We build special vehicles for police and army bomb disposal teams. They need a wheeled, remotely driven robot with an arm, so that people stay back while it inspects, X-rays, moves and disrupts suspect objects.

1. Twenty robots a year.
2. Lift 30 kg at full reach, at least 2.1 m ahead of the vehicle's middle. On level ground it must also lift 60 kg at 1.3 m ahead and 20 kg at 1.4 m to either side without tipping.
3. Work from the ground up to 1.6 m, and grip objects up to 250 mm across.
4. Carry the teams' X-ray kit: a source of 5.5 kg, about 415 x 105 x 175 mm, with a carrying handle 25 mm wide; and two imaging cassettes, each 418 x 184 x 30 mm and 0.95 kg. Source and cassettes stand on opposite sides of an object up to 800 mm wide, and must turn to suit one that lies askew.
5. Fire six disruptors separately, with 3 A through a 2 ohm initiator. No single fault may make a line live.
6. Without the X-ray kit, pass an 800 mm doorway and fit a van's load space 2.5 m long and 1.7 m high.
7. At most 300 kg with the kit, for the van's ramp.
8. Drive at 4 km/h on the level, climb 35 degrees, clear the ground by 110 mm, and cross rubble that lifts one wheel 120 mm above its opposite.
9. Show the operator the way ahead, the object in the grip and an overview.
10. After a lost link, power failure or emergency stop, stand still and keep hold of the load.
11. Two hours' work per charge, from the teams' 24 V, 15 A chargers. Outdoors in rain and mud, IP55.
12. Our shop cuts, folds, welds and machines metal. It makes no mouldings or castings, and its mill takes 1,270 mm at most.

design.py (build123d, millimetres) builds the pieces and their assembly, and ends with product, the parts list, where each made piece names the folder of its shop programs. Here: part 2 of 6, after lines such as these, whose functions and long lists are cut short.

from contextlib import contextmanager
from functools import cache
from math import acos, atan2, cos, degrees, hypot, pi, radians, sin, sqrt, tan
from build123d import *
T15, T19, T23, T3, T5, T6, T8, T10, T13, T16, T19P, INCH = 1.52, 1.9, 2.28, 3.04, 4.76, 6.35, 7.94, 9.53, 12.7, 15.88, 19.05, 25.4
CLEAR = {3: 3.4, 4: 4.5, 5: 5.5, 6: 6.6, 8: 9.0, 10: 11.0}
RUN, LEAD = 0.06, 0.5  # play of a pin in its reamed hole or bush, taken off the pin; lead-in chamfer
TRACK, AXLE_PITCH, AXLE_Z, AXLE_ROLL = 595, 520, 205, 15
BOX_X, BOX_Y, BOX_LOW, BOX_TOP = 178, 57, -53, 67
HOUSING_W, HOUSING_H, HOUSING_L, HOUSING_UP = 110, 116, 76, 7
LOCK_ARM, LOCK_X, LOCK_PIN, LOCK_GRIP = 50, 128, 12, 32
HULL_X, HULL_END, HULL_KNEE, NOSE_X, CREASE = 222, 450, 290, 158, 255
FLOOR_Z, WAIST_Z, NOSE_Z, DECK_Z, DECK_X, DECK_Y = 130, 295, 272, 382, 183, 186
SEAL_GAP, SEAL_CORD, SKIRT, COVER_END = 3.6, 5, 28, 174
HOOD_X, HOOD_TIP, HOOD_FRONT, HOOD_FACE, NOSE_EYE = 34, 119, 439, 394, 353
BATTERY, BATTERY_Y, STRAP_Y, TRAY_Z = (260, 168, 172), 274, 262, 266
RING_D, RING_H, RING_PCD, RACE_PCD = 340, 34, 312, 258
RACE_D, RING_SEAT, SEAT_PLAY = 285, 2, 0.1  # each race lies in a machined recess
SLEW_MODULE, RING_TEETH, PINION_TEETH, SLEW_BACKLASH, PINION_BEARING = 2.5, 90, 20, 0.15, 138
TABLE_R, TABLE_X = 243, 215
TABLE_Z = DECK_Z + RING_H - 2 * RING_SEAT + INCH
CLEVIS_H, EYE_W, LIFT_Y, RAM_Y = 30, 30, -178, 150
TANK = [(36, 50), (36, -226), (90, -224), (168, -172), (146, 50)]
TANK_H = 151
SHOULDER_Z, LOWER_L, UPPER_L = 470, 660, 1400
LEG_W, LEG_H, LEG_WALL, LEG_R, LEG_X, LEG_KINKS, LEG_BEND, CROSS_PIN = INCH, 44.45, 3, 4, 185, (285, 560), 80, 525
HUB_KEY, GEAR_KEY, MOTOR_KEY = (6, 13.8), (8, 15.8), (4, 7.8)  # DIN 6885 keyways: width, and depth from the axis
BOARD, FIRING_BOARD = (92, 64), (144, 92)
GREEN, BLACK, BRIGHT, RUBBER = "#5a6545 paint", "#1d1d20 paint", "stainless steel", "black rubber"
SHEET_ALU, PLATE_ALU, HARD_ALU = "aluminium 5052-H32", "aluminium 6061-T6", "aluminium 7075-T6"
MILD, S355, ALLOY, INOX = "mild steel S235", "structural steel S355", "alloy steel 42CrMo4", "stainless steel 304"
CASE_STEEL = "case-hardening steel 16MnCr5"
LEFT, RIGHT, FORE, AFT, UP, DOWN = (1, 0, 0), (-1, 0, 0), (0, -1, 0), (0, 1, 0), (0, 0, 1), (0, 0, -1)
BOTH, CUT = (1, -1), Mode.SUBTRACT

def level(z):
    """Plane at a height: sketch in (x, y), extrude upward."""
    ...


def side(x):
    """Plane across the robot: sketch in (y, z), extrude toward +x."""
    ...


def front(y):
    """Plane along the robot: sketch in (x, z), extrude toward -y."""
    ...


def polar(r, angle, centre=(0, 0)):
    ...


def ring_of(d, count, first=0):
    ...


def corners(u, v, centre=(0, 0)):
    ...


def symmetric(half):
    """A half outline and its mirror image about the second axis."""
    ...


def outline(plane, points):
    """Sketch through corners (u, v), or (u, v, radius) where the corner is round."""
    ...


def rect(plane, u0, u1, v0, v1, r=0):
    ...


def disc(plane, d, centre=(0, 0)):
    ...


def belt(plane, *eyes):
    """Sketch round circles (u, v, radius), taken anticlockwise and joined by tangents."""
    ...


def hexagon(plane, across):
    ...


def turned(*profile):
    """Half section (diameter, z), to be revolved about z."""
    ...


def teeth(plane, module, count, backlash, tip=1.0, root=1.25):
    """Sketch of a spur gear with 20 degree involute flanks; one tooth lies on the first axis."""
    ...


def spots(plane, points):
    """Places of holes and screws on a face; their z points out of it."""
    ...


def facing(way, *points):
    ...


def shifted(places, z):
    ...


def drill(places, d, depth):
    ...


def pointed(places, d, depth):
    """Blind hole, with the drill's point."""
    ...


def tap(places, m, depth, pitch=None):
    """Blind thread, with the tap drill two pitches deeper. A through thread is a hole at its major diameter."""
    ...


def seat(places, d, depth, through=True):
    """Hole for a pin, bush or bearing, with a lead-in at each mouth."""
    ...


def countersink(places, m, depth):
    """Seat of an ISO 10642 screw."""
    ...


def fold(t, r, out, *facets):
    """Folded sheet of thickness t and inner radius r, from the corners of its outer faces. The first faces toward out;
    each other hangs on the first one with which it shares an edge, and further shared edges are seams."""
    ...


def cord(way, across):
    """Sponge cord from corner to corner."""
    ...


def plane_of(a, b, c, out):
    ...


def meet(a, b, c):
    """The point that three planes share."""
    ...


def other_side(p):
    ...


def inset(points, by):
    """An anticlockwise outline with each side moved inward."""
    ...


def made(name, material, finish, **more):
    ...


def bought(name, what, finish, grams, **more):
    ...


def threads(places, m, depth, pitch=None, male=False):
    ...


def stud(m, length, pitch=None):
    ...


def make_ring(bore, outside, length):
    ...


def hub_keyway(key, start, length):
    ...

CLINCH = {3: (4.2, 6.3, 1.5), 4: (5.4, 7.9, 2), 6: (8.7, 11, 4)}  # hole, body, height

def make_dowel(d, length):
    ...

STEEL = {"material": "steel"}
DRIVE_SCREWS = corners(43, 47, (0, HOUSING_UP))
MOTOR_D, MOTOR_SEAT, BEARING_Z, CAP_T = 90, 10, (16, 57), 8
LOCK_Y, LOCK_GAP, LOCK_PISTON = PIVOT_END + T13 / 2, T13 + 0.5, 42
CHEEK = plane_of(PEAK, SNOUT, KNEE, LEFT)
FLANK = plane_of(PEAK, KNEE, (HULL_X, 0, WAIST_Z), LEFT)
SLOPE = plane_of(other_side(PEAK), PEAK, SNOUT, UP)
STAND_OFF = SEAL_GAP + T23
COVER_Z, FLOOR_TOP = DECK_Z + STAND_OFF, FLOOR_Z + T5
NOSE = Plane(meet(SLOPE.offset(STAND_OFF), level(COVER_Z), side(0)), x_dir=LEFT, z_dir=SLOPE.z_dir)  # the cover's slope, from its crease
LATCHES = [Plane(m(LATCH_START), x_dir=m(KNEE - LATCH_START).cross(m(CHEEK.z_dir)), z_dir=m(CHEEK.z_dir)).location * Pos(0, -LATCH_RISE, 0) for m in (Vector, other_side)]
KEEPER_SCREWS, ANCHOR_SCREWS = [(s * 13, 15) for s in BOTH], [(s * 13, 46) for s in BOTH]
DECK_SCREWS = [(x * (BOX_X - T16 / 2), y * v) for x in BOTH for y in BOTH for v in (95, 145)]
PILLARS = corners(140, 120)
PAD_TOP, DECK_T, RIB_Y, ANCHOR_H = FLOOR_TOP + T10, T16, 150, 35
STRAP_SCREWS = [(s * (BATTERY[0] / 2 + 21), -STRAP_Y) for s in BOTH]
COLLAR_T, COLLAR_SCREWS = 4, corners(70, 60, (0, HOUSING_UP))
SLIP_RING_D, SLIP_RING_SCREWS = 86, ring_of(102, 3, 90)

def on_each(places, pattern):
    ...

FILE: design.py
@made("Lock anchor", PLATE_ALU, GREEN)
def make_lock_anchor():
    """Welded to the floor and the hull's end. One notch takes the roll lock's eye, the other the pin's circlip"""
    y, nose, wall = LOCK_Y - AXLE_PITCH, LOCK_X - 16, T16 - HULL_END
    outer, inner = y - LOCK_GRIP / 2, y + LOCK_GRIP / 2
    with BuildPart() as p:
        extrude(outline(level(FLOOR_TOP), [(nose, wall), (NOSE_X - 2, wall), (NOSE_X + 10, outer + 2), (NOSE_X + 10, inner), (nose, inner)]), ANCHOR_H)
        extrude(rect(level(FLOOR_TOP), nose - 9, LOCK_X + 16.5, y - LOCK_GAP / 2, y + LOCK_GAP / 2, 5), ANCHOR_H, mode=CUT)
        extrude(rect(level(FLOOR_TOP), nose - 9, LOCK_X + 14, outer - 13, outer, 5), ANCHOR_H, mode=CUT)
        seat(facing(AFT, (LOCK_X, inner, AXLE_Z - LOCK_ARM)), LOCK_PIN, LOCK_GRIP, through=False)
    return p.part


@made("Hull rib", SHEET_ALU, GREEN)
def make_hull_rib():
    """Leads the arm's moment from a bulkhead's end into the hull's side, past the floor"""
    wall, flank, top = HULL_X - T3, FLANK.offset(-T3), DECK_Z - DECK_T - 3
    on_flank = lambda z: (meet(flank, level(z), front(0)).X, z)
    with BuildPart() as p:
        extrude(outline(front(T6 / 2), [(BOX_X, FLOOR_TOP), (wall, FLOOR_TOP), (wall, WAIST_Z - 6), on_flank(WAIST_Z + 5), on_flank(top), (BOX_X, top)]), T6)
    return p.part


@made("Bulkhead", SHEET_ALU, GREEN)
def make_bulkhead():
    """Carries a middle wheel drive and the deck"""
    top, inner = DECK_Z - DECK_T, side(BOX_X - T16)
    with BuildPart() as p:
        extrude(rect(inner, -165, 165, FLOOR_TOP, top), T16)
        extrude(disc(inner, MOTOR_D + 1, (0, AXLE_Z)), T16, mode=CUT)
        for window in ((-135, -72, 165, 325), (72, 135, 165, 325), (-48, 48, 288, 342)):
            extrude(rect(inner, *window, 18), T16, mode=CUT)
        drill(spots(side(BOX_X), [(y, AXLE_Z + z) for y, z in DRIVE_SCREWS]), 8, T16)
        tap(spots(level(top), [s for s in DECK_SCREWS if s[0] > 0]), 8, 21)
    return p.part


@made("Deck", PLATE_ALU, GREEN)
def make_deck():
    """Its recess seats and centres the slewing ring"""
    floor = level(DECK_Z - RING_SEAT)
    with BuildPart() as p:
        extrude(rect(level(DECK_Z - DECK_T), -DECK_X + 3.2, DECK_X - 3.2, -DECK_Y, DECK_Y, 3), DECK_T)
        seat([Pos(0, 0, DECK_Z)], RACE_D + SEAT_PLAY, RING_SEAT, through=False)
        drill([Pos(0, 0, DECK_Z)], SLIP_RING_D + 1, DECK_T)
        drill(spots(level(DECK_Z), DECK_SCREWS), CLEAR[8], DECK_T)
        drill(spots(floor, ring_of(RACE_PCD, 12, 15)), 8, DECK_T)
        drill(spots(floor, SLIP_RING_SCREWS), 5, DECK_T)
    return p.part


@made("Drive collar", "rubber EPDM", RUBBER)
def make_drive_collar():
    """Seals the hull round a middle drive, over which it is stretched."""
    with BuildPart() as p:
        extrude(rect(level(0), -82, 82, HOUSING_UP - 74, HOUSING_UP + 74, 12), COLLAR_T)
        extrude(rect(level(0), 0.5 - HOUSING_W / 2, HOUSING_W / 2 - 0.5, HOUSING_UP + 0.5 - HOUSING_H / 2, HOUSING_UP + HOUSING_H / 2 - 0.5, 9.5), COLLAR_T, mode=CUT)
        drill(spots(level(COLLAR_T), COLLAR_SCREWS), CLEAR[4], COLLAR_T)
    return p.part


def cover_shell():
    """Slope, top, lip and skirts, which stand off the hull by the seal."""
    slope, cheek, flank, top, lip = SLOPE.offset(STAND_OFF), CHEEK.offset(STAND_OFF), FLANK.offset(STAND_OFF), level(COVER_Z), front(-HULL_END - STAND_OFF)
    crease, tip = meet(slope, top, cheek), meet(slope, cheek, lip)
    flank = plane_of(crease, crease + Vector(AFT), meet(top, front(-COVER_END), flank) + flank.z_dir.cross(Vector(AFT)) * 60, LEFT)
    rear, low = meet(top, front(-COVER_END), flank), level(COVER_Z - SKIRT)
    hem, tip_hem = meet(cheek, flank, low), meet(cheek, lip, level(tip.Z - 20))
    wings = [[crease, tip, tip_hem, hem], [crease, rear, meet(flank, low, front(-COVER_END)), hem]]
    across = lambda a, b: [a, b, other_side(b), other_side(a)]
    fold(T23, 3, UP, across(crease, tip), across(crease, rear), across(tip, tip_hem), *wings, *([other_side(p) for p in wing] for wing in wings))
    drill(on_each(LATCHES, spots(level(STAND_OFF), KEEPER_SCREWS)), CLINCH[4][0], T23)


PANEL = [(60, -10, 3), (112, -138, 3), (141, -138, 3), (143, -10, 3)]
PANEL_SCREWS = [(70, -16), (104, -16), (137, -16), (136, -62), (91, -66), (126, -132)]
PANEL_HOLES = {1: [(107, -42, 16), (118, -78, 12), (123, -108, 16)], -1: [(108, -44, 16), (121, -90, 12)]}
HOOD_Z, HOOD_SCREWS, FACE_SCREWS = COVER_Z + T6 + T23, [(s * 20, -190) for s in BOTH], [(s * 20, -176) for s in BOTH]
TAIL_PARTS = {"Isolator": (-74, -36, 22), "Arming key": (0, -36, 22), "Large socket": (74, -36, 16), "Breather": (122, -36, 12), "Charging socket": (30, -86, 22)}
HOOD_SIDE = plane_of((HOOD_X, 0, HOOD_Z), (HOOD_X, -100, HOOD_Z), meet(NOSE, side(HOOD_TIP), front(-HOOD_FACE - 3)), UP)
# A foot stands on the cover inside each wing of the hood: its origin is on the wing's hem, and its x points inward
HOOD_HEM, FOOT_X, FOOT_L = meet(HOOD_SIDE.offset(-T23), NOSE, front(44 - HOOD_FACE)), (13, 37), 40
HOOD_FEET = [Plane(m(HOOD_HEM), x_dir=m(NOSE.z_dir.cross(NOSE.z_dir.cross(HOOD_SIDE.z_dir))), z_dir=NOSE.z_dir).location for m in (Vector, other_side)]
FOOT_SCREWS = facing(DOWN, *((FOOT_X[1] - 8, s * 12, 0) for s in BOTH))


@made("Nose cover", SHEET_ALU, GREEN)
def make_nose_cover():
    with BuildPart() as p:
        cover_shell()
        extrude(outline(NOSE, symmetric([(51, -151, 4), (34, -8, 4)])), -T23, mode=CUT)
        drill(spots(NOSE, FACE_SCREWS), CLINCH[4][0], T23)
        drill(spots(level(COVER_Z), HOOD_SCREWS), 5.5, T23)
        drill(on_each(HOOD_FEET, shifted(FOOT_SCREWS, T23)), CLEAR[5], T23)
        for s in BOTH:
            drill(spots(NOSE, [(s * u, v) for u, v in PANEL_SCREWS]), CLINCH[3][0], T23)
            for u, v, d in PANEL_HOLES[s]:
                drill(spots(NOSE, [(s * u, v)]), d + 0.4, T23)
    return p.part


@made("Tail cover", SHEET_ALU, GREEN)
def make_tail_cover():
    """With the isolator, the arming key, the sockets for tether and charger, and the batteries' breather"""
    with BuildPart() as p:
        cover_shell()
        for u, v, m in TAIL_PARTS.values():
            drill(spots(NOSE, [(u, v)]), m + 0.4, T23)
    return p.part


@bought("Cover seal", "sponge cord 5 mm, joined to a ring", RUBBER, 14, material="foam")
def make_cover_seal():
    mid, below = SEAL_GAP / 2, SLOPE.offset(-3)
    cheek, flank, lip, rear = CHEEK.offset(mid), FLANK.offset(mid), front(-HULL_END - mid), front(-COVER_END - 6)
    half = [meet(below, cheek, lip), meet(below, cheek, flank), meet(level(DECK_Z - 3), flank, rear), meet(level(DECK_Z + mid), flank, rear)]
    way = [*half, *(other_side(p) for p in reversed(half))]
    with BuildPart() as p:
        cord([*way, way[0]], SEAL_CORD - 0.4)
    return p.part


@bought("Deck seal", "sponge cord 5 mm", RUBBER, 5, material="foam")
def make_deck_seal():
    """Lies in the wedge between the deck's edge and the hull's side"""
    with BuildPart() as p:
        middle = meet(FLANK.offset(0.1 - T3 - SEAL_CORD / 2), side(DECK_X - 3.2 + SEAL_CORD / 2 - 1.3), front(1 - DECK_Y))
        extrude(disc(Plane(middle, z_dir=AFT), SEAL_CORD), 2 * DECK_Y - 2)
    return p.part


@made("Camera hood", SHEET_ALU, GREEN)
def make_camera_hood():
    peak, heel = Vector(HOOD_X, -HOOD_FRONT, HOOD_Z), Vector(HOOD_X, -COVER_END - 6, HOOD_Z)
    hem = NOSE.offset(2.2)
    wing = [heel, peak, meet(HOOD_SIDE, hem, front(-HOOD_FACE - 5)), meet(HOOD_SIDE, hem, level(COVER_Z + 2)), meet(HOOD_SIDE, level(COVER_Z + 2), front(heel.Y))]
    with BuildPart() as p:
        fold(T23, 3, UP, [heel, peak, other_side(peak), other_side(heel)], wing, [other_side(q) for q in wing])
        drill(spots(level(HOOD_Z), HOOD_SCREWS), CLEAR[4], T23)
    return p.part


@made("Hood foot", SHEET_ALU, GREEN)
def make_hood_foot():
    """Welded into the hood beside its face, and screwed to the cover from inside the hull: it holds the hood down on both seals"""
    (heel, toe), edge = FOOT_X, lambda x, z: [(x, s * FOOT_L / 2, z) for s in BOTH]
    top = heel * tan(acos(NOSE.z_dir.dot(HOOD_SIDE.z_dir)))
    with BuildPart() as p:
        fold(T23, 3, DOWN, edge(heel, 0) + edge(toe, 0)[::-1], edge(heel, 0) + edge(heel, top)[::-1])
        drill(FOOT_SCREWS, CLINCH[4][0], T23)
    return p.part


HOOD_CORD, HOOD_SEAT = 3, 1.05  # the cord, and its centre's distance from what squeezes it
HOOD_IN, FACE_IN = HOOD_SIDE.offset(-T23 - HOOD_SEAT), front(HOOD_SEAT - HOOD_FACE)


@bought("Hood seal", "sponge cord 3 mm", RUBBER, 2, material="foam")
def make_hood_seal():
    slope, top = NOSE.offset(HOOD_SEAT), level(COVER_Z + HOOD_SEAT)
    with BuildPart() as p:
        half = [meet(HOOD_IN, top, front(-COVER_END - 8)), meet(HOOD_IN, top, slope), meet(HOOD_IN, slope, FACE_IN)]
        cord([*half, *map(other_side, reversed(half))], HOOD_CORD)
    return p.part


@bought("Face seal", "sponge cord 3 mm, cut to an arch", RUBBER, 1, material="foam")
def make_face_seal():
    """Glued behind the face's edge; the hood squeezes it by a quarter."""
    under, behind = T23 + HOOD_CORD / 2 - 0.8, front(HOOD_CORD / 2 - 0.1 - HOOD_FACE)
    foot, top = (meet(HOOD_SIDE.offset(-under), end, behind) for end in (NOSE.offset(5), level(HOOD_Z - under)))
    with BuildPart() as p:
        with BuildLine() as arch:
            FilletPolyline(foot, top, other_side(top), other_side(foot), radius=HOOD_CORD)
        sweep(disc(Plane(foot, z_dir=top - foot), HOOD_CORD), arch.wire())
    return p.part


@made("Hood pad", SHEET_ALU, GREEN)
def make_hood_pad():
    with BuildPart() as p:
        extrude(rect(level(COVER_Z), -31.5, 31.5, -200, -COVER_END - 7, 2), T6)
        drill(spots(level(COVER_Z + T6), HOOD_SCREWS), 4, T6)
    return p.part


BEZEL_SCREWS = corners(20, 23)
HOOD_LAMPS = [(s * 52, NOSE_EYE - 14) for s in BOTH]
HOOD_LAMP_SCREWS = [q for lamp in HOOD_LAMPS for q in corners(8.5, 8.5, lamp)]


@made("Hood face", SHEET_ALU, BLACK)
def make_hood_face():
    face, under = front(-HOOD_FACE - T23), HOOD_SIDE.offset(-T23 - 0.4)
    tab, sill = NOSE.offset(T23), NOSE.offset(1.5)
    root, top, toe = meet(face, tab, side(28)), meet(face, under, level(HOOD_Z - T23 - 0.3)), meet(face, under, sill)
    half = [root, root + Vector(0, 0, 5), root + Vector(3, 0, 5), meet(face, sill, side(31)), toe, top]
    foot = tab.from_local_coords((24, FACE_SCREWS[0][1] - 7))
    foot = Vector(root.X, foot.Y, foot.Z)
    with BuildPart() as p:
        fold(T23, 3, FORE, [*half, *(other_side(q) for q in reversed(half))], [root, foot, other_side(foot), other_side(root)])
        drill(spots(face, [(0, NOSE_EYE)]), 36, T23)
        drill(spots(face, [(x, NOSE_EYE + z) for x, z in BEZEL_SCREWS]), CLEAR[4], T23)
        drill(spots(face, HOOD_LAMPS), 15, T23)
        drill(spots(face, HOOD_LAMP_SCREWS), CLEAR[3], T23)
        drill(spots(tab, FACE_SCREWS), CLEAR[4], T23)
    return p.part


@bought("Driving lamp", "LED lamp 24 V 3 W, sealed, square flange", "#b9bcc0 plastic", 14, threads=threads(spots(level(0), corners(8.5, 8.5)), 3, 5))
def make_driving_lamp():
    with BuildPart() as p:
        extrude(rect(level(-7), -11.5, 11.5, -11.5, 11.5, 3), 7)
        revolve(turned((0, 0), (14.6, 0), (14.6, 3.5, 1.5), (0, 3.5)))
        drill(spots(level(0), corners(8.5, 8.5)), 3, 5)
    return p.part


def nose_panel(s):
    with BuildPart() as p:
        extrude(outline(level(0), [(s * u, v, r) for u, v, r in PANEL]), T15)
        drill(spots(level(T15), [(s * u, v) for u, v in PANEL_SCREWS]), CLEAR[3], T15)
        for u, v, d in PANEL_HOLES[s]:
            drill(spots(level(T15), [(s * u, v)]), d + 0.4, T15)
    return p.part


@made("Left panel", SHEET_ALU, "#3a3c40 paint")
def make_left_panel():
    return nose_panel(1)


@made("Right panel", SHEET_ALU, "#3a3c40 paint")
def make_right_panel():
    return nose_panel(-1)


def panel_part(m, *head):
    """A round part on a threaded neck; the panel's face is z = 0."""
    with BuildPart() as p:
        revolve(turned((0, -12), (m, -12), (m, 0), *head))
    return p.part


def flanged_socket(m, flange, *head, chain=0):
    """The square flange is screwed to the socket's own body. A cap of this height is chained to one of the screws."""
    screws = corners(flange / 2 - 2.8, flange / 2 - 2.8)
    with BuildPart() as p:
        add(panel_part(m, *head))
        extrude(rect(level(0), -flange / 2, flange / 2, -flange / 2, flange / 2, 3), 2)
        for at in screws:
            extrude(disc(level(2), 4.4, at), 1.4, taper=20)
        if chain:
            reach = hypot(*screws[2])
            way = [(*polar(r, 225), z) for r, z in ((0, chain + 1), (reach + 4, chain + 4), (reach + 8, 8), (reach, 2.7))]
            with BuildLine() as loop:
                FilletPolyline(*way, radius=4)
            sweep(disc(Plane(way[0], z_dir=Vector(way[1]) - Vector(way[0])), 1.4), loop.wire())
    return p.part


@bought("Large socket", "circular bayonet socket, 12 pins, M16, IP67, with cap", "#4b5040 paint", 35, threads=stud(16, 12, 1))
def make_large_socket():
    return flanged_socket(16, 28, (21, 0), (21, 7), (26, 7), (26, 17, 1.5), (6, 17), (6, 19), (0, 19), chain=17)


@bought("Small socket", "circular bayonet socket, 4 pins, M12, IP67, with cap", "nickel", 18, threads=stud(12, 12, 1))
def make_small_socket():
    return flanged_socket(12, 22, (15, 0), (15, 7), (19, 7), (19, 16, 1.5), (5, 16), (5, 18), (0, 18), chain=16)


@bought("Tool socket", "circular socket, 4 pins, M12, IP67, with screw cap", "black plastic", 12, threads=stud(12, 12, 1))
def make_tool_socket():
    return panel_part(12, (18, 0), (18, 3), (15, 3), (15, 8), (22, 8), (22, 19, 2), (0, 19))


@bought("Charging socket", "circular bayonet socket, 2 shrouded contacts of 6 mm2, 40 A, keyed, M22, IP67, with cap", "#4b5040 paint", 60, threads=stud(22, 12, 1.5))
def make_charging_socket():
    return flanged_socket(22, 35, (27, 0), (27, 8), (32, 8), (32, 19, 1.5), (6, 19), (6, 21), (0, 21), chain=19)


PLUG_END = (-20, 0, 40)


@bought("Plugged socket", "circular bayonet socket, 12 pins, M16, IP67, with its angled plug", "#8a7b5c paint", 70, threads=stud(16, 12, 1))
def make_plugged_socket():
    with BuildPart() as p:
        add(flanged_socket(16, 28, (21, 0), (21, 7), (26, 7), (26, 12), (24, 13), (26, 14), (26, 19), (19, 20), (19, 33, 6), (0, 33)))
        extrude(disc(Plane(PLUG_END, z_dir=(4, 0, -3)), 15), 24)
    return p.part


@bought("Stop button", "emergency stop button 16 mm, latching, 2 NC, 24 V 3 A", "red plastic", 25, threads=stud(16, 12, 1))
def make_stop_button():
    return panel_part(16, (22, 0), (22, 7), (14, 7), (14, 11), (25, 11), (25, 18, 4), (0, 18))


@bought("Sounder", "piezo sounder 24 V 1 W, IP67", "white plastic", 20, threads=stud(16, 12, 1))
def make_sounder():
    with BuildPart() as p:
        add(panel_part(16, (38, 0), (38, 5, 2), (0, 5)))
        drill(spots(level(5), ring_of(17, 3, 30)), 7, 2)
    return p.part


@bought("Isolator", "battery isolator switch 24 V 300 A, 500 A for 5 minutes, IP66", "red plastic", 260, threads=stud(22, 12, 1.5))
def make_isolator():
    with BuildPart() as p:
        add(panel_part(22, (68, 0), (68, 22, 3), (0, 22)))
        extrude(rect(level(22), -6, 6, -26, 26, 3), 12)
    return p.part


@bought("Arming key", "key switch 22 mm, 2 NO, 24 V 10 A, IP65, key free only when off", "nickel", 70, threads=stud(22, 12, 1.5))
def make_arming_key():
    with BuildPart() as p:
        add(panel_part(22, (30, 0), (30, 9, 2), (0, 9)))
        extrude(disc(level(-40), 19), 28)
        extrude(outline(side(-1.2), symmetric([(4, 9), (4, 14), (11, 18, 3), (11, 34, 7)])), 2.4)
    return p.part


@bought("Breather", "membrane vent M12, IP67", "black plastic", 4, threads=stud(12, 12, 1))
def make_breather():
    return panel_part(12, (17, 0), (17, 6, 1.5), (0, 6))


LATCH_Z = 16


def latch_fork(y, z, screws):
    with BuildPart() as p:
        extrude(rect(level(z), -18, 18, y - 6, y + 6, 3), 1.5)
        for x in (6, -7.5):
            extrude(outline(side(x), [(y - 6, z), (y + 6, z), (y + 6, LATCH_Z + 7, 5), (y - 6, LATCH_Z + 7)]), 1.5)
        drill(spots(level(z + 1.5), screws), CLEAR[4], 1.5)
    return p.part


@bought("Latch keeper", "keeper for rubber draw latch 90", BRIGHT, 9, material="stainless steel")
def make_latch_keeper():
    return latch_fork(KEEPER_SCREWS[0][1], STAND_OFF, KEEPER_SCREWS)


@bought("Latch anchor", "anchor for rubber draw latch 90", BRIGHT, 10, material="stainless steel")
def make_latch_anchor():
    return latch_fork(ANCHOR_SCREWS[0][1], 0, ANCHOR_SCREWS)


@bought("Draw latch", "rubber draw latch clip 90, 150 N", RUBBER, 24, material="rubber EPDM")
def make_draw_latch():
    """Stretched between the two forks; lies along z."""
    upper, lower = KEEPER_SCREWS[0][1] - 6, ANCHOR_SCREWS[0][1] + 6
    with BuildPart() as p:
        revolve(turned((0, -20), (16, -20, 3), (16, -6), (11, -4), (11, -1), (17, 0), (17, upper + 0.3), (12, upper + 0.3), (12, lower - 0.3), (18, lower - 0.3), (18, lower + 16, 6), (0, lower + 16)))
    return p.part


# ---------------------------------------------------------------- supply and electronics in the hull

BATTERY_POLES = [(s * 90, -55) for s in BOTH]  # toward the hull's end, so that they never pass under the turret


@bought("Battery", "sealed lead-acid battery 12 V 60 Ah", "dark grey plastic", 19000, material="ABS")
def make_battery():
    with BuildPart() as p:
        extrude(rect(level(0), -BATTERY[0] / 2, BATTERY[0] / 2, -BATTERY[1] / 2, BATTERY[1] / 2, 6), BATTERY[2])
        for pole in BATTERY_POLES:
            extrude(disc(level(BATTERY[2]), 16, pole), 8)
    return p.part


@bought("Battery fuse", "insulated double terminal fuse, 300 A and 30 A, in a clip for the battery's post", "red plastic", 110)
def make_battery_fuse():
    with BuildPart() as p:
        extrude(rect(level(0), -37, 13, -13, 13, 3), 22)
        drill(facing(DOWN, (0, 0, 0)), 16, 8)
    return p.part


@bought("Post clamp", "clamp for a battery's post, 50 mm2, in a rubber boot", RUBBER, 45)
def make_post_clamp():
    """With these and the fuse on, no post is bare."""
    with BuildPart() as p:
        revolve(turned((16, 0), (26, 0), (26, 17, 4), (0, 17), (0, 8), (16, 8)))
    return p.part


@made("Battery chock", SHEET_ALU, GREEN)
def make_battery_chock():
    with BuildPart() as p:
        extrude(rect(level(0), -60, 60, -6, 6, 2), T10)
    return p.part


@made("Battery pad", "rubber EPDM", RUBBER)
def make_battery_pad():
    """The strap squeezes it by a fifth."""
    with BuildPart() as p:
        extrude(rect(level(0), -100, 100, -14, 14, 2), 3)
    return p.part


@made("Battery strap", SHEET_ALU, "aluminium")
def make_battery_strap():
    x, top, foot = BATTERY[0] / 2 + 0.3 + T3, BATTERY[2] + 2.4 + T3, BATTERY[0] / 2 + 34
    run = lambda a, b: [(a[0], -15, a[1]), (a[0], 15, a[1]), (b[0], 15, b[1]), (b[0], -15, b[1])]
    with BuildPart() as p:
        fold(T3, 4, UP, run((-x, top), (x, top)), *(run((s * x, top), (s * x, T10 + T3)) for s in BOTH), *(run((s * x, T10 + T3), (s * foot, T10 + T3)) for s in BOTH))
        drill(spots(level(T10 + T3), [(u, 0) for u, _ in STRAP_SCREWS]), CLEAR[8], T3)
    return p.part


PILLAR_D, PILLAR_L = 15.875, TRAY_Z - 15 - FLOOR_TOP
UNITS = {  # what it is, size, grams, places on the tray
    "Motor controller": ("dual brushless motor controller 24 V 2 x 60 A, each motor's current limited to 52 A and folding back to 26 A, battery current limited to 60 A, CAN, with brake outputs", (120, 90, 32), 430, [(-64, -104), (64, 104), (-64, 104)]),
    "Converter": ("DC-DC converter 24 V to 12 V 10 A", (70, 56, 26), 300, [(64, -104)]),
    "Auxiliary controller": ("motor controller 24 V, five motor channels of 5 A and two lamp outputs, CAN", (70, 56, 24), 140, [(112, 60)]),
    "Radio": ("control receiver and video transmitter 12 V 15 W, with two aerial sockets and six camera inputs", (70, 56, 32), 380, [(-112, -34)]),
    "Contactor": ("main contactor 24 V 300 A, coil 4 W", (80, 60, 58), 620, [(-110, 52)]),
    "Breaker panel": ("panel of seven push-to-reset circuit breakers 24 V, 3 x 70, 100, 20, 15 and 7.5 A, with negative bar", (140, 44, 80), 520, [(0, 132)]),
    "Firing resistor": ("aluminium-housed wirewound resistor 4.7 ohm 100 W, with leads and Mini-Fit Jr plug", (48, 66, 24), 115, [(-106, -108)]),
    "Tilt sensor": ("two-axis inclinometer 24 V 0.5 W, CAN", (56, 36, 18), 60, [(112, -84)]),
}
HUNG, UNIT_FOOT = ("Motor controller", "Converter"), 4  # these hang under the tray
BOARD_AT, FIRING_AT = (103, -16), (0, -108)
FIRING_PLUGS = {"rear axle": (-36, -39), "arm": (4, -39), "front axle": (51, -39), "supply": (-54, 39), "resistor": (-52, 21), "bus": (34, 40), "arming": (52, 40)}
BOARD_HOLES, FIRING_HOLES = (corners(size[0] / 2 - 4, size[1] / 2 - 4) for size in (BOARD, FIRING_BOARD))
unit_screws = lambda size, at=(0, 0): [(at[0] + s * (size[0] / 2 - 5), at[1]) for s in BOTH]


def make_unit(size):
    w, d, h = size
    with BuildPart() as p:
        extrude(rect(level(0), -w / 2, w / 2, -d / 2, d / 2, 3), UNIT_FOOT)
        extrude(rect(level(UNIT_FOOT), -w / 2 + 11, w / 2 - 11, -d / 2, d / 2, 2), h - UNIT_FOOT)
        for k in range(1, int(w - 22) // 8):
            extrude(rect(level(h - 5), -w / 2 + 9.5 + 8 * k, -w / 2 + 12.5 + 8 * k, -d / 2 + 14, d / 2), 5, mode=CUT)
        drill(spots(level(UNIT_FOOT), unit_screws(size)), CLEAR[4], UNIT_FOOT)
    return p.part


for name, (what, size, grams, _) in UNITS.items():
    bought(name, what, "black anodised aluminium", grams)(lambda size=size: make_unit(size))


@made("Electronics tray", SHEET_ALU, "aluminium")
def make_electronics_tray():
    top = level(T5)
    with BuildPart() as p:
        extrude(rect(level(0), -152, 152, -156, 156, 10), T5)
        drill([Pos(0, 0, T5)], 100, T5)
        drill(spots(top, PILLARS), CLEAR[6], T5)
        drill(spots(top, [q for _, size, _, places in UNITS.values() for at in places for q in unit_screws(size, at)]), 4, T5)
        drill(spots(top, [(u + x, v + y) for (u, v), holes in ((BOARD_AT, BOARD_HOLES), (FIRING_AT, FIRING_HOLES)) for x, y in holes]), 3, T5)
    return p.part


@made("Tray pillar", PLATE_ALU, "aluminium")
def make_tray_pillar():
    with BuildPart() as p:
        revolve(turned((0, 0), (PILLAR_D, 0), (PILLAR_D, PILLAR_L), (0, PILLAR_L)))
        tap([Pos(0, 0, PILLAR_L), *facing(DOWN, (0, 0, 0))], 6, 14)
    return p.part


@bought("Tray mount", "rubber mount 20 x 15, M6 stud and M6 thread", RUBBER, 14, threads=stud(6, 10) + threads([Pos(0, 0, 15)], 6, 8))
def make_tray_mount():
    with BuildPart() as p:
        revolve(turned((0, -10), (6, -10), (6, 0), (20, 0), (20, 15), (6, 15), (6, 7), (0, 7)))
    return p.part


def make_standoff(height, stud_length):
    with BuildPart() as p:
        extrude(hexagon(level(0), 5.5), height)
        extrude(disc(level(-stud_length), 3), stud_length)
        drill([Pos(0, 0, height)], 3, 6)
    return p.part


BOARD_TOP, COVER_POST = 9.6, 30
for name, size in (("Board standoff", (8, 4.5)), ("Cover standoff", (COVER_POST, 6))):
    bought(name, f"hexagon standoff M3 x {size[0]}, male-female", "brass", size[0] / 5, material="brass", threads=stud(3, size[1]) + threads([Pos(0, 0, size[0])], 3, 6))(lambda size=size: make_standoff(*size))


def bare_board(size, holes):
    with BuildPart() as p:
        extrude(rect(level(0), -size[0] / 2, size[0] / 2, -size[1] / 2, size[1] / 2), 1.6)
        drill(spots(level(1.6), holes), 3.2, 1.6)
    return p.part


@made("Node board", "FR4", "green")
def make_node_board():
    """CAN node with twelve coil outputs and four sensor inputs: one runs the hull, one the valves."""
    return bare_board(BOARD, BOARD_HOLES)


@made("Firing board", "FR4", "green")
def make_firing_board():
    """An arming relay, seven firing relays that short and isolate their pair at rest, and a test of every contact and of the initiators' continuity."""
    return bare_board(FIRING_BOARD, FIRING_HOLES)


# ---------------------------------------------------------------- turret: origin on the slewing axis, on top of the table

SLEW_RING = "slewing ring 340 x 34, four-point ball bearing, sealed, internal gear m2.5 z90"
SLEW_MOTOR = ("hydraulic slew drive: orbital motor 12.5 cm3 and 9:1 planetary gear, 95 N m, 125 N m peak, with 200 N m spring-applied disc brake released by "
              "a shuttle valve, counterbalance valves, two cavities for cross-port relief valves and multi-turn potentiometer")
RELIEF_BLOCK = Rot(0, 0, 60)  # midway between two of the slew motor's screws
RELIEF_PORTS = [RELIEF_BLOCK * port for port in facing(AFT, (0, 44, 94), (0, 44, 124))]
SLIP_RING = "slip ring with flexible drive flange: 2 ways of 100 A, 4 of 20 A, 8 screened firing ways, CAN, video and two coaxial ways"
RING_SCREWS, RACE_SCREWS = ring_of(RING_PCD, 12, 15), ring_of(RACE_PCD, 12, 15)
PINION_AT = polar(SLEW_MODULE * (RING_TEETH - PINION_TEETH) / 2, PINION_BEARING)
SLEW_SCREWS, SLEW_SPIGOT, ROTOR_SCREWS = [polar(44, a, PINION_AT) for a in (-30, 90, 210)], 58, [(0, s * 33) for s in BOTH]
ACCESS_D, ACCESS_BEARING = 16, 110  # slewed over them, these holes let a key reach the inner race's and the deck's screws
ACCESS = [polar(r, ACCESS_BEARING) for r in (RACE_PCD / 2, *(hypot(*q) for q in DECK_SCREWS[:2]))]
EYE_BOLTS = [(s * 174, -60) for s in BOTH]  # they blank the threads for lifting eyes
TANK_SCREWS = [(60, -196), (128, -150), (60, -30), (124, 24)]
LID_SCREWS = [*inset(TANK, 9), (45, -90), (150, -96), (90, 41)]
PACK_AT, FILLER_AT, COCK_AT, LID_PLUGS = (100, 124), (74, -180), (62, -118), [(116, -168), (112, -132), (136, -150)]
PACK_SCREWS = [(PACK_AT[0] + s * 44, PACK_AT[1] - s * 50) for s in BOTH]
MANIFOLD, MANIFOLD_H, VALVES = (-97, -39.85, -147, 21), 44.45, [-133.5 + 31 * k for k in range(5)]
MANIFOLD_EAR, MANIFOLD_SCREWS = (16, 20, 12), [(-105, -137), (-84, 14)]
VALVE_SCREWS, P_X, T_X, A_X, B_X, LOW_Z, HIGH_Z = [(-45, -9), (-91, 9)], -48.5, -62.5, -73, -83, 10, 31
A_Y, B_Y, PORT_SHIFT = 8.5, -3, 2  # a valve's working ports from its middle; the side ports lie further apart by the shift, half a valve's pitch in all
HOUSE, HOUSE_H = (-140, -36.5, -152, 4), 116
HOUSE_SCREWS = [(-152, y) for y in (-120, -62)]
DRIVER_AT, DRIVER_BOX, DRIVER_H, DRIVER_WAY_Z = (-88, -111), (51, 38), BOARD_TOP + COVER_POST + T19, 22
LID_Z = TANK_H + T10 + 1.2
HOLD_SCREWS, CLAMP_SCREWS = [(82, -58), (138, -58)], [(54, 18), (128, 18)]
HOSE_X = (69, 84, 99, 114)
CABLE_WAY = 44
RISERS = {"plus": (12, 7, 9), "minus": (1, 14, 9), "logic": (-13, -5, 6), "harness": (1, -13, 9), "firing": (-11, 7, 6), "whip": (13, -5, 4), "mast": (0, 1, 4)}  # place and diameter of each cable
FORK_GAP, SHOULDER_SHIM = 3.5, 1.9  # beside each leg. Shims locate the right one between flanged bushes; the left one floats, and takes up what welding leaves
LUG_IN, LUG_OUT = LEG_X - LEG_W / 2 - FORK_GAP, LEG_X + LEG_W / 2 + FORK_GAP
SHOULDER_H, DIMPLE = SHOULDER_Z - TABLE_Z, 2.5

SENSOR_SCREWS, HOLDER_H = [(s * 24, 0) for s in BOTH], 5


@bought("Slewing ring inner race", SLEW_RING, "blackened steel", 4700, **STEEL)
def make_inner_race():
    with BuildPart() as p:
        extrude(disc(level(0), RACE_D), RING_H - 4)
        extrude(teeth(Rot(0, 0, PINION_BEARING) * level(0), SLEW_MODULE, RING_TEETH, -SLEW_BACKLASH, tip=1.25, root=0.8), RING_H, mode=CUT)
        drill(spots(level(RING_H - 4), RACE_SCREWS), CLEAR[8], RING_H)
        drill(spots(level(RING_H - 4), RACE_SCREWS), 14, 8.7)
    return p.part


@bought("Slewing ring outer race", SLEW_RING, "blackened steel", 5900, threads=threads(spots(level(RING_H), RING_SCREWS), 8, 18), **STEEL)
def make_outer_race():
    with BuildPart() as p:
        revolve(turned((RACE_D + 0.2, 4), (RING_D, 4), (RING_D, RING_H), (RACE_D + 0.2, RING_H)))
        drill(spots(level(RING_H), RING_SCREWS), 8, 18)
    return p.part


@made("Slew pinion", CASE_STEEL, "blackened steel")
def make_slew_pinion():
    with BuildPart() as p:
        extrude(teeth(level(0), SLEW_MODULE, PINION_TEETH, SLEW_BACKLASH), 24)
        drill([Pos(0, 0, 24)], 25.02, 24)
        hub_keyway(GEAR_KEY, 0, 24)
    return p.part


@made("Pinion washer", INOX, BRIGHT)
def make_pinion_washer():
    with BuildPart() as p:
        extrude(disc(level(0), 36), T5)
        countersink([Pos(0, 0, T5)], 6, T5)
    return p.part


PINION_Z = DECK_Z + 5 - TABLE_Z


@bought("Slew motor", SLEW_MOTOR, "black paint", 4400, threads=threads(RELIEF_PORTS, 16, 12, 1.5))
def make_slew_motor():
    screws = [(x - PINION_AT[0], y - PINION_AT[1]) for x, y in SLEW_SCREWS]
    with BuildPart() as p:
        revolve(turned((30.4, -23), (SLEW_SPIGOT - 2, -23), (SLEW_SPIGOT - 0.05, -22), (SLEW_SPIGOT - 0.05, 0), (72, 0), (72, 76, 2), (60, 76), (60, 158, 3), (24, 158), (24, 178, 2), (0, 178), (0, 10.2), (30.4, 10.2)))
        for at in screws:
            extrude(belt(level(0), (at[0] / 1.7, at[1] / 1.7, 10), (*at, 10)), 10)
        drill(spots(level(10), screws), CLEAR[8], 10)
        extrude(rect(RELIEF_BLOCK * level(79), -15, 15, 20, 44, 2), 60)
        drill(RELIEF_PORTS, 16, 12)
    return p.part


@bought("Slew relief valve", "direct-acting relief valve cartridge M16 x 1.5, 12 L/min, set to 80 bar and sealed", "zinc steel", 80, threads=stud(16, 12, 1.5), **STEEL)
def make_slew_relief_valve():
    """One for each sense, across the motor's ports: stalled, the drive gives 117 N m after its losses, and the turret 520"""
    with BuildPart() as p:
        revolve(turned((0, -12), (16, -12), (16, 14), (12, 14), (12, 24, 2), (0, 24)))
        extrude(hexagon(level(0), 19), 8)
    return p.part


@bought("Slew motor shaft", SLEW_MOTOR, "steel", 280, threads=threads(facing(DOWN, (0, 0, PINION_Z + 0.5)), 6, 16))
def make_slew_motor_shaft():
    with BuildPart() as p:
        revolve(turned((0, 10), (30, 10), (30, PINION_Z + 24), (25, PINION_Z + 24), (25, PINION_Z + 0.5), (0, PINION_Z + 0.5)))
        extrude(rect(level(PINION_Z + 1.5), 0, 15.5, -4, 4), 22)
        drill(facing(DOWN, (0, 0, PINION_Z + 0.5)), 6, 16)
    return p.part


SLIP_RING_LOW, ROTOR_TOP = -74, RING_H


@bought("Slip ring", SLIP_RING, "aluminium", 900)
def make_slip_ring():
    """Its flange lies in the deck's recess, at z = 0"""
    with BuildPart() as p:
        revolve(turned((0, SLIP_RING_LOW), (SLIP_RING_D, SLIP_RING_LOW, 3), (SLIP_RING_D, 0), (114, 0), (114, 4), (SLIP_RING_D, 4), (SLIP_RING_D, 20), (40.2, 20), (40.2, -30.2), (0, -30.2)))
        drill(spots(level(4), SLIP_RING_SCREWS), CLEAR[5], 4)
    return p.part


@bought("Slip ring rotor", SLIP_RING, "aluminium", 400, threads=threads(spots(level(ROTOR_TOP), ROTOR_SCREWS), 5, 9))
def make_slip_ring_rotor():
    with BuildPart() as p:
        revolve(turned((0, -30), (40, -30), (40, ROTOR_TOP - 9), (78, ROTOR_TOP - 9), (78, ROTOR_TOP), (0, ROTOR_TOP)))
        drill(spots(level(ROTOR_TOP), ROTOR_SCREWS), 5, 9)
    return p.part


@made("Turret table", PLATE_ALU, GREEN)
def make_turret_table():
    """The recess underneath, cut after the lugs are welded on, seats the slewing ring and so sets the pinion's backlash."""
    top = level(0)
    with BuildPart() as p:
        extrude(disc(level(-INCH), 2 * TABLE_R), INCH)
        extrude(rect(level(-INCH), -TABLE_X, TABLE_X, -TABLE_R - 1, TABLE_R + 1), INCH, mode=Mode.INTERSECT)
        seat(facing(DOWN, (0, 0, -INCH)), RING_D + SEAT_PLAY, RING_SEAT, through=False)
        drill([Pos()], CABLE_WAY, INCH)
        drill(spots(top, [PINION_AT]), SLEW_SPIGOT, INCH)
        drill(spots(top, ACCESS), ACCESS_D, INCH)
        drill(spots(top, ROTOR_SCREWS), CLEAR[5], INCH)
        drill(spots(top, RING_SCREWS), CLEAR[8], INCH)
        drill(spots(top, RING_SCREWS), 14, 9)
        tap(spots(top, EYE_BOLTS), 10, 18)
        tap(spots(top, SLEW_SCREWS + PACK_SCREWS), 8, 17)
        tap(spots(top, TANK_SCREWS + MANIFOLD_SCREWS), 6, 17)
        tap(spots(top, HOUSE_SCREWS), 5, 11)
    return p.part


@bought("Access plug", f"push-in sealing plug for a {ACCESS_D} mm hole", RUBBER, 3, material="rubber EPDM")
def make_access_plug():
    with BuildPart() as p:
        revolve(turned((0, -10), (ACCESS_D - 1, -10), (ACCESS_D + 2.4, -7), (ACCESS_D + 2.4, 0), (ACCESS_D + 5, 0), (ACCESS_D + 5, 2.5, 1), (0, 2.5)))
    return p.part


@bought("Cable entry seal", "split cable entry seal for a 44 mm hole, seven ways, IP65", RUBBER, 35, material="rubber CR")
def make_cable_entry_seal():
    """Keeps rain off the slip ring, and grips its leads."""
    with BuildPart() as p:
        revolve(turned((0, -18), (CABLE_WAY - 2, -18), (CABLE_WAY + 2.8, -13), (CABLE_WAY + 2.8, 0), (CABLE_WAY + 10, 0), (CABLE_WAY + 10, 3, 1.5), (0, 3)))
        for x, y, d in RISERS.values():
            drill([Pos(x, y, 3)], d + 0.2, 21)
    return p.part


@made("Shoulder lug", PLATE_ALU, GREEN)
def make_shoulder_lug():
    with BuildPart() as p:
        extrude(outline(side(0), symmetric([(32, 0), (32, SHOULDER_H + 27, 14)])), T13)
        seat(spots(side(T13), [(0, SHOULDER_H)]), 23, T13)
        drill(spots(side(T13), [(y, SHOULDER_H) for y, _ in SENSOR_SCREWS]), 3, T13)
    return p.part


bought("Shoulder shim", "pack of shim rings 20 x 28, DIN 988, stainless, made up to leave 0.1 mm", BRIGHT, 4.5, material="stainless steel")(lambda: make_ring(20.1, 28, SHOULDER_SHIM))


def lug(base, height, radius, bore, tail=0, locks=()):
    """Stands on z = 0, with its eye over the origin."""
    with BuildPart() as p:
        extrude(belt(side(0), (-base - tail + 3, 3, 3), (base - 3, 3, 3), (0, height, radius)), T13)
        seat(spots(side(T13), [(0, height)]), bore, T13)
        if locks:
            drill(spots(side(T13), locks), 4, T13)
    return p.part


@made("Clevis lug", PLATE_ALU, GREEN)
def make_clevis_lug():
    """With an oil hole to its pin."""
    with BuildPart() as p:
        add(lug(28, CLEVIS_H, 23, 20))
        drill(facing(FORE, (T13 / 2, -26, CLEVIS_H)), 3, 26)
    return p.part


@made("Shoulder pin", ALLOY, "chrome")
def make_shoulder_pin():
    """The lock bolt enters its dimple, so that it neither turns nor walks."""
    length = LUG_OUT - LUG_IN + 2 * T13
    with BuildPart() as p:
        add(make_dowel(20 - RUN, length))
        drill(facing(DOWN, (0, 0, 0)), 6.1, 3)
        pointed(facing(AFT, (0, 10, length / 2)), CLEAR[6], DIMPLE)
    return p.part


@made("Magnet holder", PLATE_ALU, "aluminium")
def make_magnet_holder():
    """Glued into a pin's end. It keeps the magnet clear of the steel and 1 to 2 mm from the sensor"""
    with BuildPart() as p:
        revolve(turned((0, -2.8), (6, -2.8), (6, 0), (11, 0), (11, HOLDER_H), (0, HOLDER_H)))
        drill([Pos(0, 0, HOLDER_H)], 6.1, 2.5)
    return p.part


@made("Sensor spacer", "acetal (POM)", "black plastic")
def make_sensor_spacer():
    """Makes room under a sensor for a pin's circlip"""
    with BuildPart() as p:
        extrude(belt(level(0), (-24, 0, 6), (0, -0.1, 18), (24, 0, 6), (0, 0.1, 18)), HOLDER_H)
        drill([Pos(0, 0, HOLDER_H)], 27, HOLDER_H)
        drill(spots(level(HOLDER_H), SENSOR_SCREWS), CLEAR[3], HOLDER_H)
    return p.part


@bought("Angle sensor", "sealed rotary position sensor, contactless potentiometer 3.3 V, IP67", "black plastic", 30)
def make_angle_sensor():
    with BuildPart() as p:
        extrude(belt(level(0), (-24, 0, 6), (24, 0, 6)), 3)
        revolve(turned((0, 0), (36, 0), (36, 15, 2), (0, 15)))
        drill([Pos(0, 0, 6.5)], 27, 6.5)
        drill(spots(level(3), SENSOR_SCREWS), CLEAR[3], 3)
    return p.part


def tank_wall(*ids):
    """Neighbouring walls of the tank in one sheet; both ends stop short of their corners, for the weld."""
    run = [Vector(TANK[k]) for k in ids]
    run[0], run[-1] = (a + (b - a).normalized() * 3.2 for a, b in (run[:2], run[:-3:-1]))
    walls = [[a, b, b + Vector(0, 0, TANK_H), a + Vector(0, 0, TANK_H)] for a, b in zip(run, run[1:])]
    fold(T3, 4, (run[1] - run[0]).cross(Vector(UP)), *walls)


TANK_FRONT = plane_of((*TANK[1], 0), (*TANK[2], 0), (*TANK[1], 10), FORE)
SIGHT = TANK_FRONT.location * Pos(30, 26)
SUCTION_Y, SUCTION_Z, TANK_BOSS_L = 27, 24, 14
RETURN, SUCTION = (Plane((TANK[0][0], y, z), x_dir=UP, z_dir=RIGHT).location for y, z in ((-213.5, 16), (SUCTION_Y, SUCTION_Z)))


@made("Tank front", SHEET_ALU, GREEN)
def make_tank_front():
    with BuildPart() as p:
        tank_wall(1, 2, 3, 4)
        drill([SIGHT], 16, T3)
    return p.part


@made("Tank back", SHEET_ALU, GREEN)
def make_tank_back():
    with BuildPart() as p:
        tank_wall(4, 0, 1)
        drill([RETURN], 10, T3)
        drill([SUCTION], 16, T3)
    return p.part


@made("Small tank boss", PLATE_ALU, GREEN)
def make_small_tank_boss():
    """Welded inside the wall and tapped through with it"""
    return make_ring(10, 16, 10)


@made("Large tank boss", PLATE_ALU, GREEN)
def make_large_tank_boss():
    return make_ring(16, 25, TANK_BOSS_L)


PIPE, PIPE_BEND, PIPE_PATH = (19.05, 1.5), 64, [(TANK[0][0] + T3 + TANK_BOSS_L, SUCTION_Y), (144, SUCTION_Y), (106, -85)]


@made("Suction pipe", SHEET_ALU, "aluminium")
def make_suction_pipe():
    """Draws from the middle of the floor, where the oil stands 30 mm over its mouth on 40 degrees, whichever way the turret faces"""
    with BuildPart() as p:
        with BuildLine() as path:
            FilletPolyline(*PIPE_PATH, radius=PIPE_BEND)
        for d, mode in ((PIPE[0], Mode.ADD), (PIPE[0] - 2 * PIPE[1], CUT)):
            sweep(disc(side(PIPE_PATH[0][0]), d, (SUCTION_Y, 0)), path.wire(), mode=mode)
    return p.part


@made("Tank floor", SHEET_ALU, GREEN)
def make_tank_floor():
    with BuildPart() as p:
        extrude(outline(level(0), [(*q, 4) for q in inset(TANK, T3 + 0.05)]), T6)
        drill(spots(level(T6), TANK_SCREWS), CLEAR[6], T6)
    return p.part


def tank_flange(t, hole, hollow=True):
    extrude(outline(level(0), [(*q, 4) for q in TANK]), t)
    if hollow:
        extrude(outline(level(0), [(*q, 6) for q in inset(TANK, 16)]), t, mode=CUT)
    drill(spots(level(t), LID_SCREWS), hole, t)


@made("Tank rim", SHEET_ALU, GREEN)
def make_tank_rim():
    with BuildPart() as p:
        tank_flange(T10, 5)
    return p.part


@made("Tank gasket", "rubber NBR", RUBBER)
def make_tank_gasket():
    with BuildPart() as p:
        tank_flange(1.5, CLEAR[5])
    return p.part


@made("Tank lid", SHEET_ALU, GREEN)
def make_tank_lid():
    with BuildPart() as p:
        tank_flange(T10, CLEAR[5], hollow=False)
        drill(spots(level(T10), [FILLER_AT]), 20, T10)
        drill(spots(level(T10), [COCK_AT]), 10, T10)
        drill(spots(level(T10), HOLD_SCREWS + CLAMP_SCREWS), 6, T10)
        drill(spots(level(T10), LID_PLUGS), 4, T10)
    return p.part


OIL_LEVELS = (90, 105)  # over the table, with the arm stowed: 2.5 and 2.9 L; the rods take 10 mm of level


@bought("Filler cap", "sealed filler cap M20 x 1.5, with O-ring and dipstick", "aluminium", 100, threads=stud(20, 10, 1.5))
def make_filler_cap():
    low, high = (z - LID_Z - T10 for z in OIL_LEVELS)
    notch = lambda z: [(5, z - 0.5), (4, z - 0.5), (4, z + 0.5), (5, z + 0.5)]
    with BuildPart() as p:
        revolve(turned((0, low - 15), (5, low - 15), *notch(low), *notch(high), (5, -10), (20, -10), (20, 0), (34, 0), (34, 6), (60, 6), (60, 12), (57, 13), (60, 14), (60, 22, 2), (42, 22), (40, 19), (0, 19)))
        drill(spots(level(19), ring_of(27, 4, 45)), 5, 4)
    return p.part


@bought("Tank cock", "vent cock M10 x 1 with 10 micron breather, splash guard and sealing ring", "nickel", 60, material="brass", threads=stud(10, 8, 1))
def make_tank_cock():
    """The tank's only vent, shut for transport. It stands near the lid's middle, where the oil stays 12 mm under it on 40 degrees."""
    with BuildPart() as p:
        revolve(turned((0, -8), (10, -8), (10, 0), (22, 0), (22, 30), (12, 32), (12, 42), (16, 42), (16, 56, 3), (0, 56)))
        extrude(hexagon(level(20), 22), 8)
        extrude(rect(level(47), -3, 3, 0, 26, 2), 4)
    return p.part


@bought("Sight plug", "oil level sight plug M16 x 1.5 with sealing ring", "brass", 35, material="brass", threads=stud(16, 12, 1.5))
def make_sight_plug():
    with BuildPart() as p:
        revolve(turned((0, -12), (16, -12), (16, 0), (26, 0), (26, 2), (19, 2), (19, 16, 2), (0, 16)))
        extrude(hexagon(level(2), 22), 6)
    return p.part


@bought("Holding valve block", "load-holding valve block for the wrist's two lines, with two straight ways for the claw's, 200 bar", GREEN, 480)
def make_holding_valve_block():
    with BuildPart() as p:
        extrude(rect(level(0), 62, 146, -80, -36, 2), 30)
        for x in HOSE_X:
            extrude(disc(front(-10), 11, (x, 20)), 26)
        drill(spots(level(30), HOLD_SCREWS), CLEAR[6], 30)
        drill(spots(level(30), HOLD_SCREWS), 11, 10)
    return p.part


@bought("Hose clamp", "hose clamp for four 8 mm lines", "black plastic", 45, material="PP")
def make_hose_clamp():
    with BuildPart() as p:
        extrude(rect(front(27), 47, 135, 0, 35, 4), 18)
        for a, b in zip(HOSE_X, HOSE_X[1:]):
            extrude(rect(front(27), (a + b) / 2 - 1.5, (a + b) / 2 + 1.5, 31, 35), 18, mode=CUT)
        drill(spots(front(9), [(x, 22) for x in HOSE_X]), 8.6, 18)
        drill(spots(level(35), CLAMP_SCREWS), CLEAR[6], 35)
    return p.part


LINE_WAYS, LINE_H, LINE_W, LINE_SCREWS = (-12, -4, 4, 12), 12, 12, [(s * 21, 0) for s in BOTH]


@bought("Line clamp", "two-part line clamp for four 7 mm hoses, two M4", "black plastic", 6, material="PA6")
def make_line_clamp():
    """Holds the hoses to wrist and claw along the arm; they run along y"""
    with BuildPart() as p:
        extrude(rect(front(LINE_W / 2), -26, 26, 0, LINE_H, 2), LINE_W)
        drill(spots(front(-LINE_W / 2), [(x, LINE_H / 2) for x in LINE_WAYS]), 7, LINE_W)
        drill(spots(level(LINE_H), LINE_SCREWS), CLEAR[4], LINE_H)
    return p.part


POWER_PACK = ("variable-speed hydraulic power pack 24 V 1.5 kW 80 A, 1 to 8 L/min to 60 bar and to 5 L/min at 120 bar, with CAN motor controller, pressure sensor, "
              "normally open proportional bypass valve, 120 bar relief valve and 10 micron filter")


@bought("Power pack", POWER_PACK, "black paint", 9000)
def make_power_pack():
    """Its motor's finned controller, the bypass valve and the sensor face aft"""
    screws = [(x - PACK_AT[0], y - PACK_AT[1]) for x, y in PACK_SCREWS]
    with BuildPart() as p:
        extrude(belt(level(0), (*screws[0], 11), (*screws[1], 11)), 10)
        extrude(rect(level(0), -38, 38, -38, 38, 12), 46)
        revolve(turned((0, 46), (110, 46), (110, 150), (100, 150), (100, 168, 8), (0, 168)))
        drill(spots(level(10), screws), CLEAR[8], 10)
        extrude(rect(level(52), -32, 32, 40, 70, 2), 50)
        for x in range(-26, 24, 8):
            extrude(rect(level(52), x, x + 4, 64, 70), 50, mode=CUT)
        extrude(disc(front(76), 30, (12, 24)), 38)
        extrude(disc(front(64), 16, (-16, 24)), 26)
    return p.part


# The first valve works the lift: its hoses and the return leave by the front. The others' banjos stand in two rows on the side, hoses upward
SIDE_PORTS = [Plane((MANIFOLD[0], y + v, z), x_dir=FORE, z_dir=RIGHT).location for y in VALVES[1:] for v, z in ((A_Y + PORT_SHIFT, LOW_Z), (B_Y - PORT_SHIFT, HIGH_Z))]
FRONT_PORTS = facing(FORE, (A_X, MANIFOLD[2], HIGH_Z), (B_X, MANIFOLD[2], LOW_Z), (T_X, MANIFOLD[2], LOW_Z))
INLET = Pos(P_X, 13.5, MANIFOLD_H) * Rot(0, 0, -55)
GALLERY_ENDS = facing(FORE, (P_X, MANIFOLD[2], LOW_Z)) + facing(AFT, (P_X, MANIFOLD[3], LOW_Z), (T_X, MANIFOLD[3], LOW_Z))
PORTS, PORT = [*GALLERY_ENDS, *FRONT_PORTS, *SIDE_PORTS, INLET], (10, 1, 10)  # M10 x 1 ports to ISO 9974-1, tapped 10 deep
OILWAYS = [  # places, diameter, depth
    (GALLERY_ENDS + FRONT_PORTS[2:], 9, (MANIFOLD[3] - MANIFOLD[2]) / 2 + 2),
    (FRONT_PORTS[:1], 9, VALVES[0] + A_Y - MANIFOLD[2] + 1),
    ([FRONT_PORTS[1], INLET], 9, 12),
    (SIDE_PORTS[::2], 9, A_X - MANIFOLD[0] + 1),
    (SIDE_PORTS[1::2], 9, B_X - MANIFOLD[0] + 1),
    (spots(level(MANIFOLD_H), [(P_X, 11.8)]), 5, MANIFOLD_H - LOW_Z),
    (spots(level(MANIFOLD_H), [*((x, y) for y in VALVES for x in (P_X, T_X)), (B_X, VALVES[0] + B_Y), *((A_X, y + A_Y) for y in VALVES[1:])]), 4.2, MANIFOLD_H - LOW_Z),
    (spots(level(MANIFOLD_H), [(A_X, VALVES[0] + A_Y), *((B_X, y + B_Y) for y in VALVES[1:])]), 4.2, MANIFOLD_H - HIGH_Z),
]


@made("Valve manifold", PLATE_ALU, "aluminium")
def make_valve_manifold():
    """Pressure and return galleries run its length. Every face that seals is fine-milled"""
    top, (x0, x1, y0, y1), (reach, width, height) = level(MANIFOLD_H), MANIFOLD, MANIFOLD_EAR
    with BuildPart() as p:
        extrude(rect(level(0), *MANIFOLD), MANIFOLD_H)
        extrude(outline(level(0), [(x1, y0), (x1, y1), (x0, y1), (x0, y0 + width, 10), (x0 - reach, y0 + width, 5), (x0 - reach, y0, 5)]), height)
        drill(GALLERY_ENDS[1:], OILWAYS[0][1], y1 - y0)
        for oilway in OILWAYS[1:]:
            pointed(*oilway)
        drill(PORTS, PORT[0], PORT[2])
        tap(spots(top, [(x, y + v) for y in VALVES for x, v in VALVE_SCREWS]), 4, 10)
        drill(spots(top, MANIFOLD_SCREWS), CLEAR[6], MANIFOLD_H)
        drill(spots(top, MANIFOLD_SCREWS[1:]), 11, 6.5)
    return p.part


@bought("Solenoid valve", "4/3 proportional solenoid valve, P closed and both ports to tank at centre, 0 to 8 L/min, 200 bar, two coils 24 V 8 W", "black paint", 380)
def make_solenoid_valve():
    with BuildPart() as p:
        extrude(rect(level(0), -96, -40.5, -13.5, 13.5, 2), 22)
        for x in (-59, -77):
            extrude(rect(level(22), x - 8.5, x + 8.5, -13, 13, 5), 42)
        drill(spots(level(22), VALVE_SCREWS), CLEAR[4], 22)
    return p.part


HOSE_NOTCH = (B_X - 12, T_X + 12, HIGH_Z + 12)  # from, to and height
DRIVER_WAYS = facing(AFT, *((DRIVER_AT[0] + x, DRIVER_AT[1] + DRIVER_BOX[1], DRIVER_WAY_Z) for x in (-33, -11, 11, 33)))
DRIVER_BOARD = [(DRIVER_AT[0] + x, DRIVER_AT[1] + y) for x, y in BOARD_HOLES]


@made("Valve cover", SHEET_ALU, GREEN)
def make_valve_cover():
    """Open behind, and notched from below for the three front fittings: it lifts off with every hose in place."""
    x0, x1, y0, y1 = HOUSE
    wall = lambda a, b: [(*a, HOUSE_H), (*b, HOUSE_H), (*b, 0.5), (*a, 0.5)]
    outer = [(x0, y, z) for y, z in ((y0, HOUSE_H), (y1, HOUSE_H), (y1, 10), (-48, 10), (-48, T23), (y0 + 8, T23), (y0 + 8, 10), (y0, 10))]
    face = [(x, y0, z) for x, z in ((x0, HOUSE_H), (x1, HOUSE_H), (x1, 0.5), (x0 + 8, 0.5), (x0, 10))]
    with BuildPart() as p:
        fold(T23, 3, UP, [(x, y, HOUSE_H) for x, y in ((x0, y0), (x1, y0), (x1, y1), (x0, y1))], outer, wall((x1, y0), (x1, y1)), face,
             [(x0, y0 + 8, T23), (x0, -48, T23), (x0 - 20, -48, T23), (x0 - 20, y0 + 8, T23)])
        drill(spots(level(T23), HOUSE_SCREWS), CLEAR[5], T23)
        extrude(rect(front(y0 + T23), *HOSE_NOTCH[:2], -10, HOSE_NOTCH[2], 8), T23, mode=CUT)
    return p.part
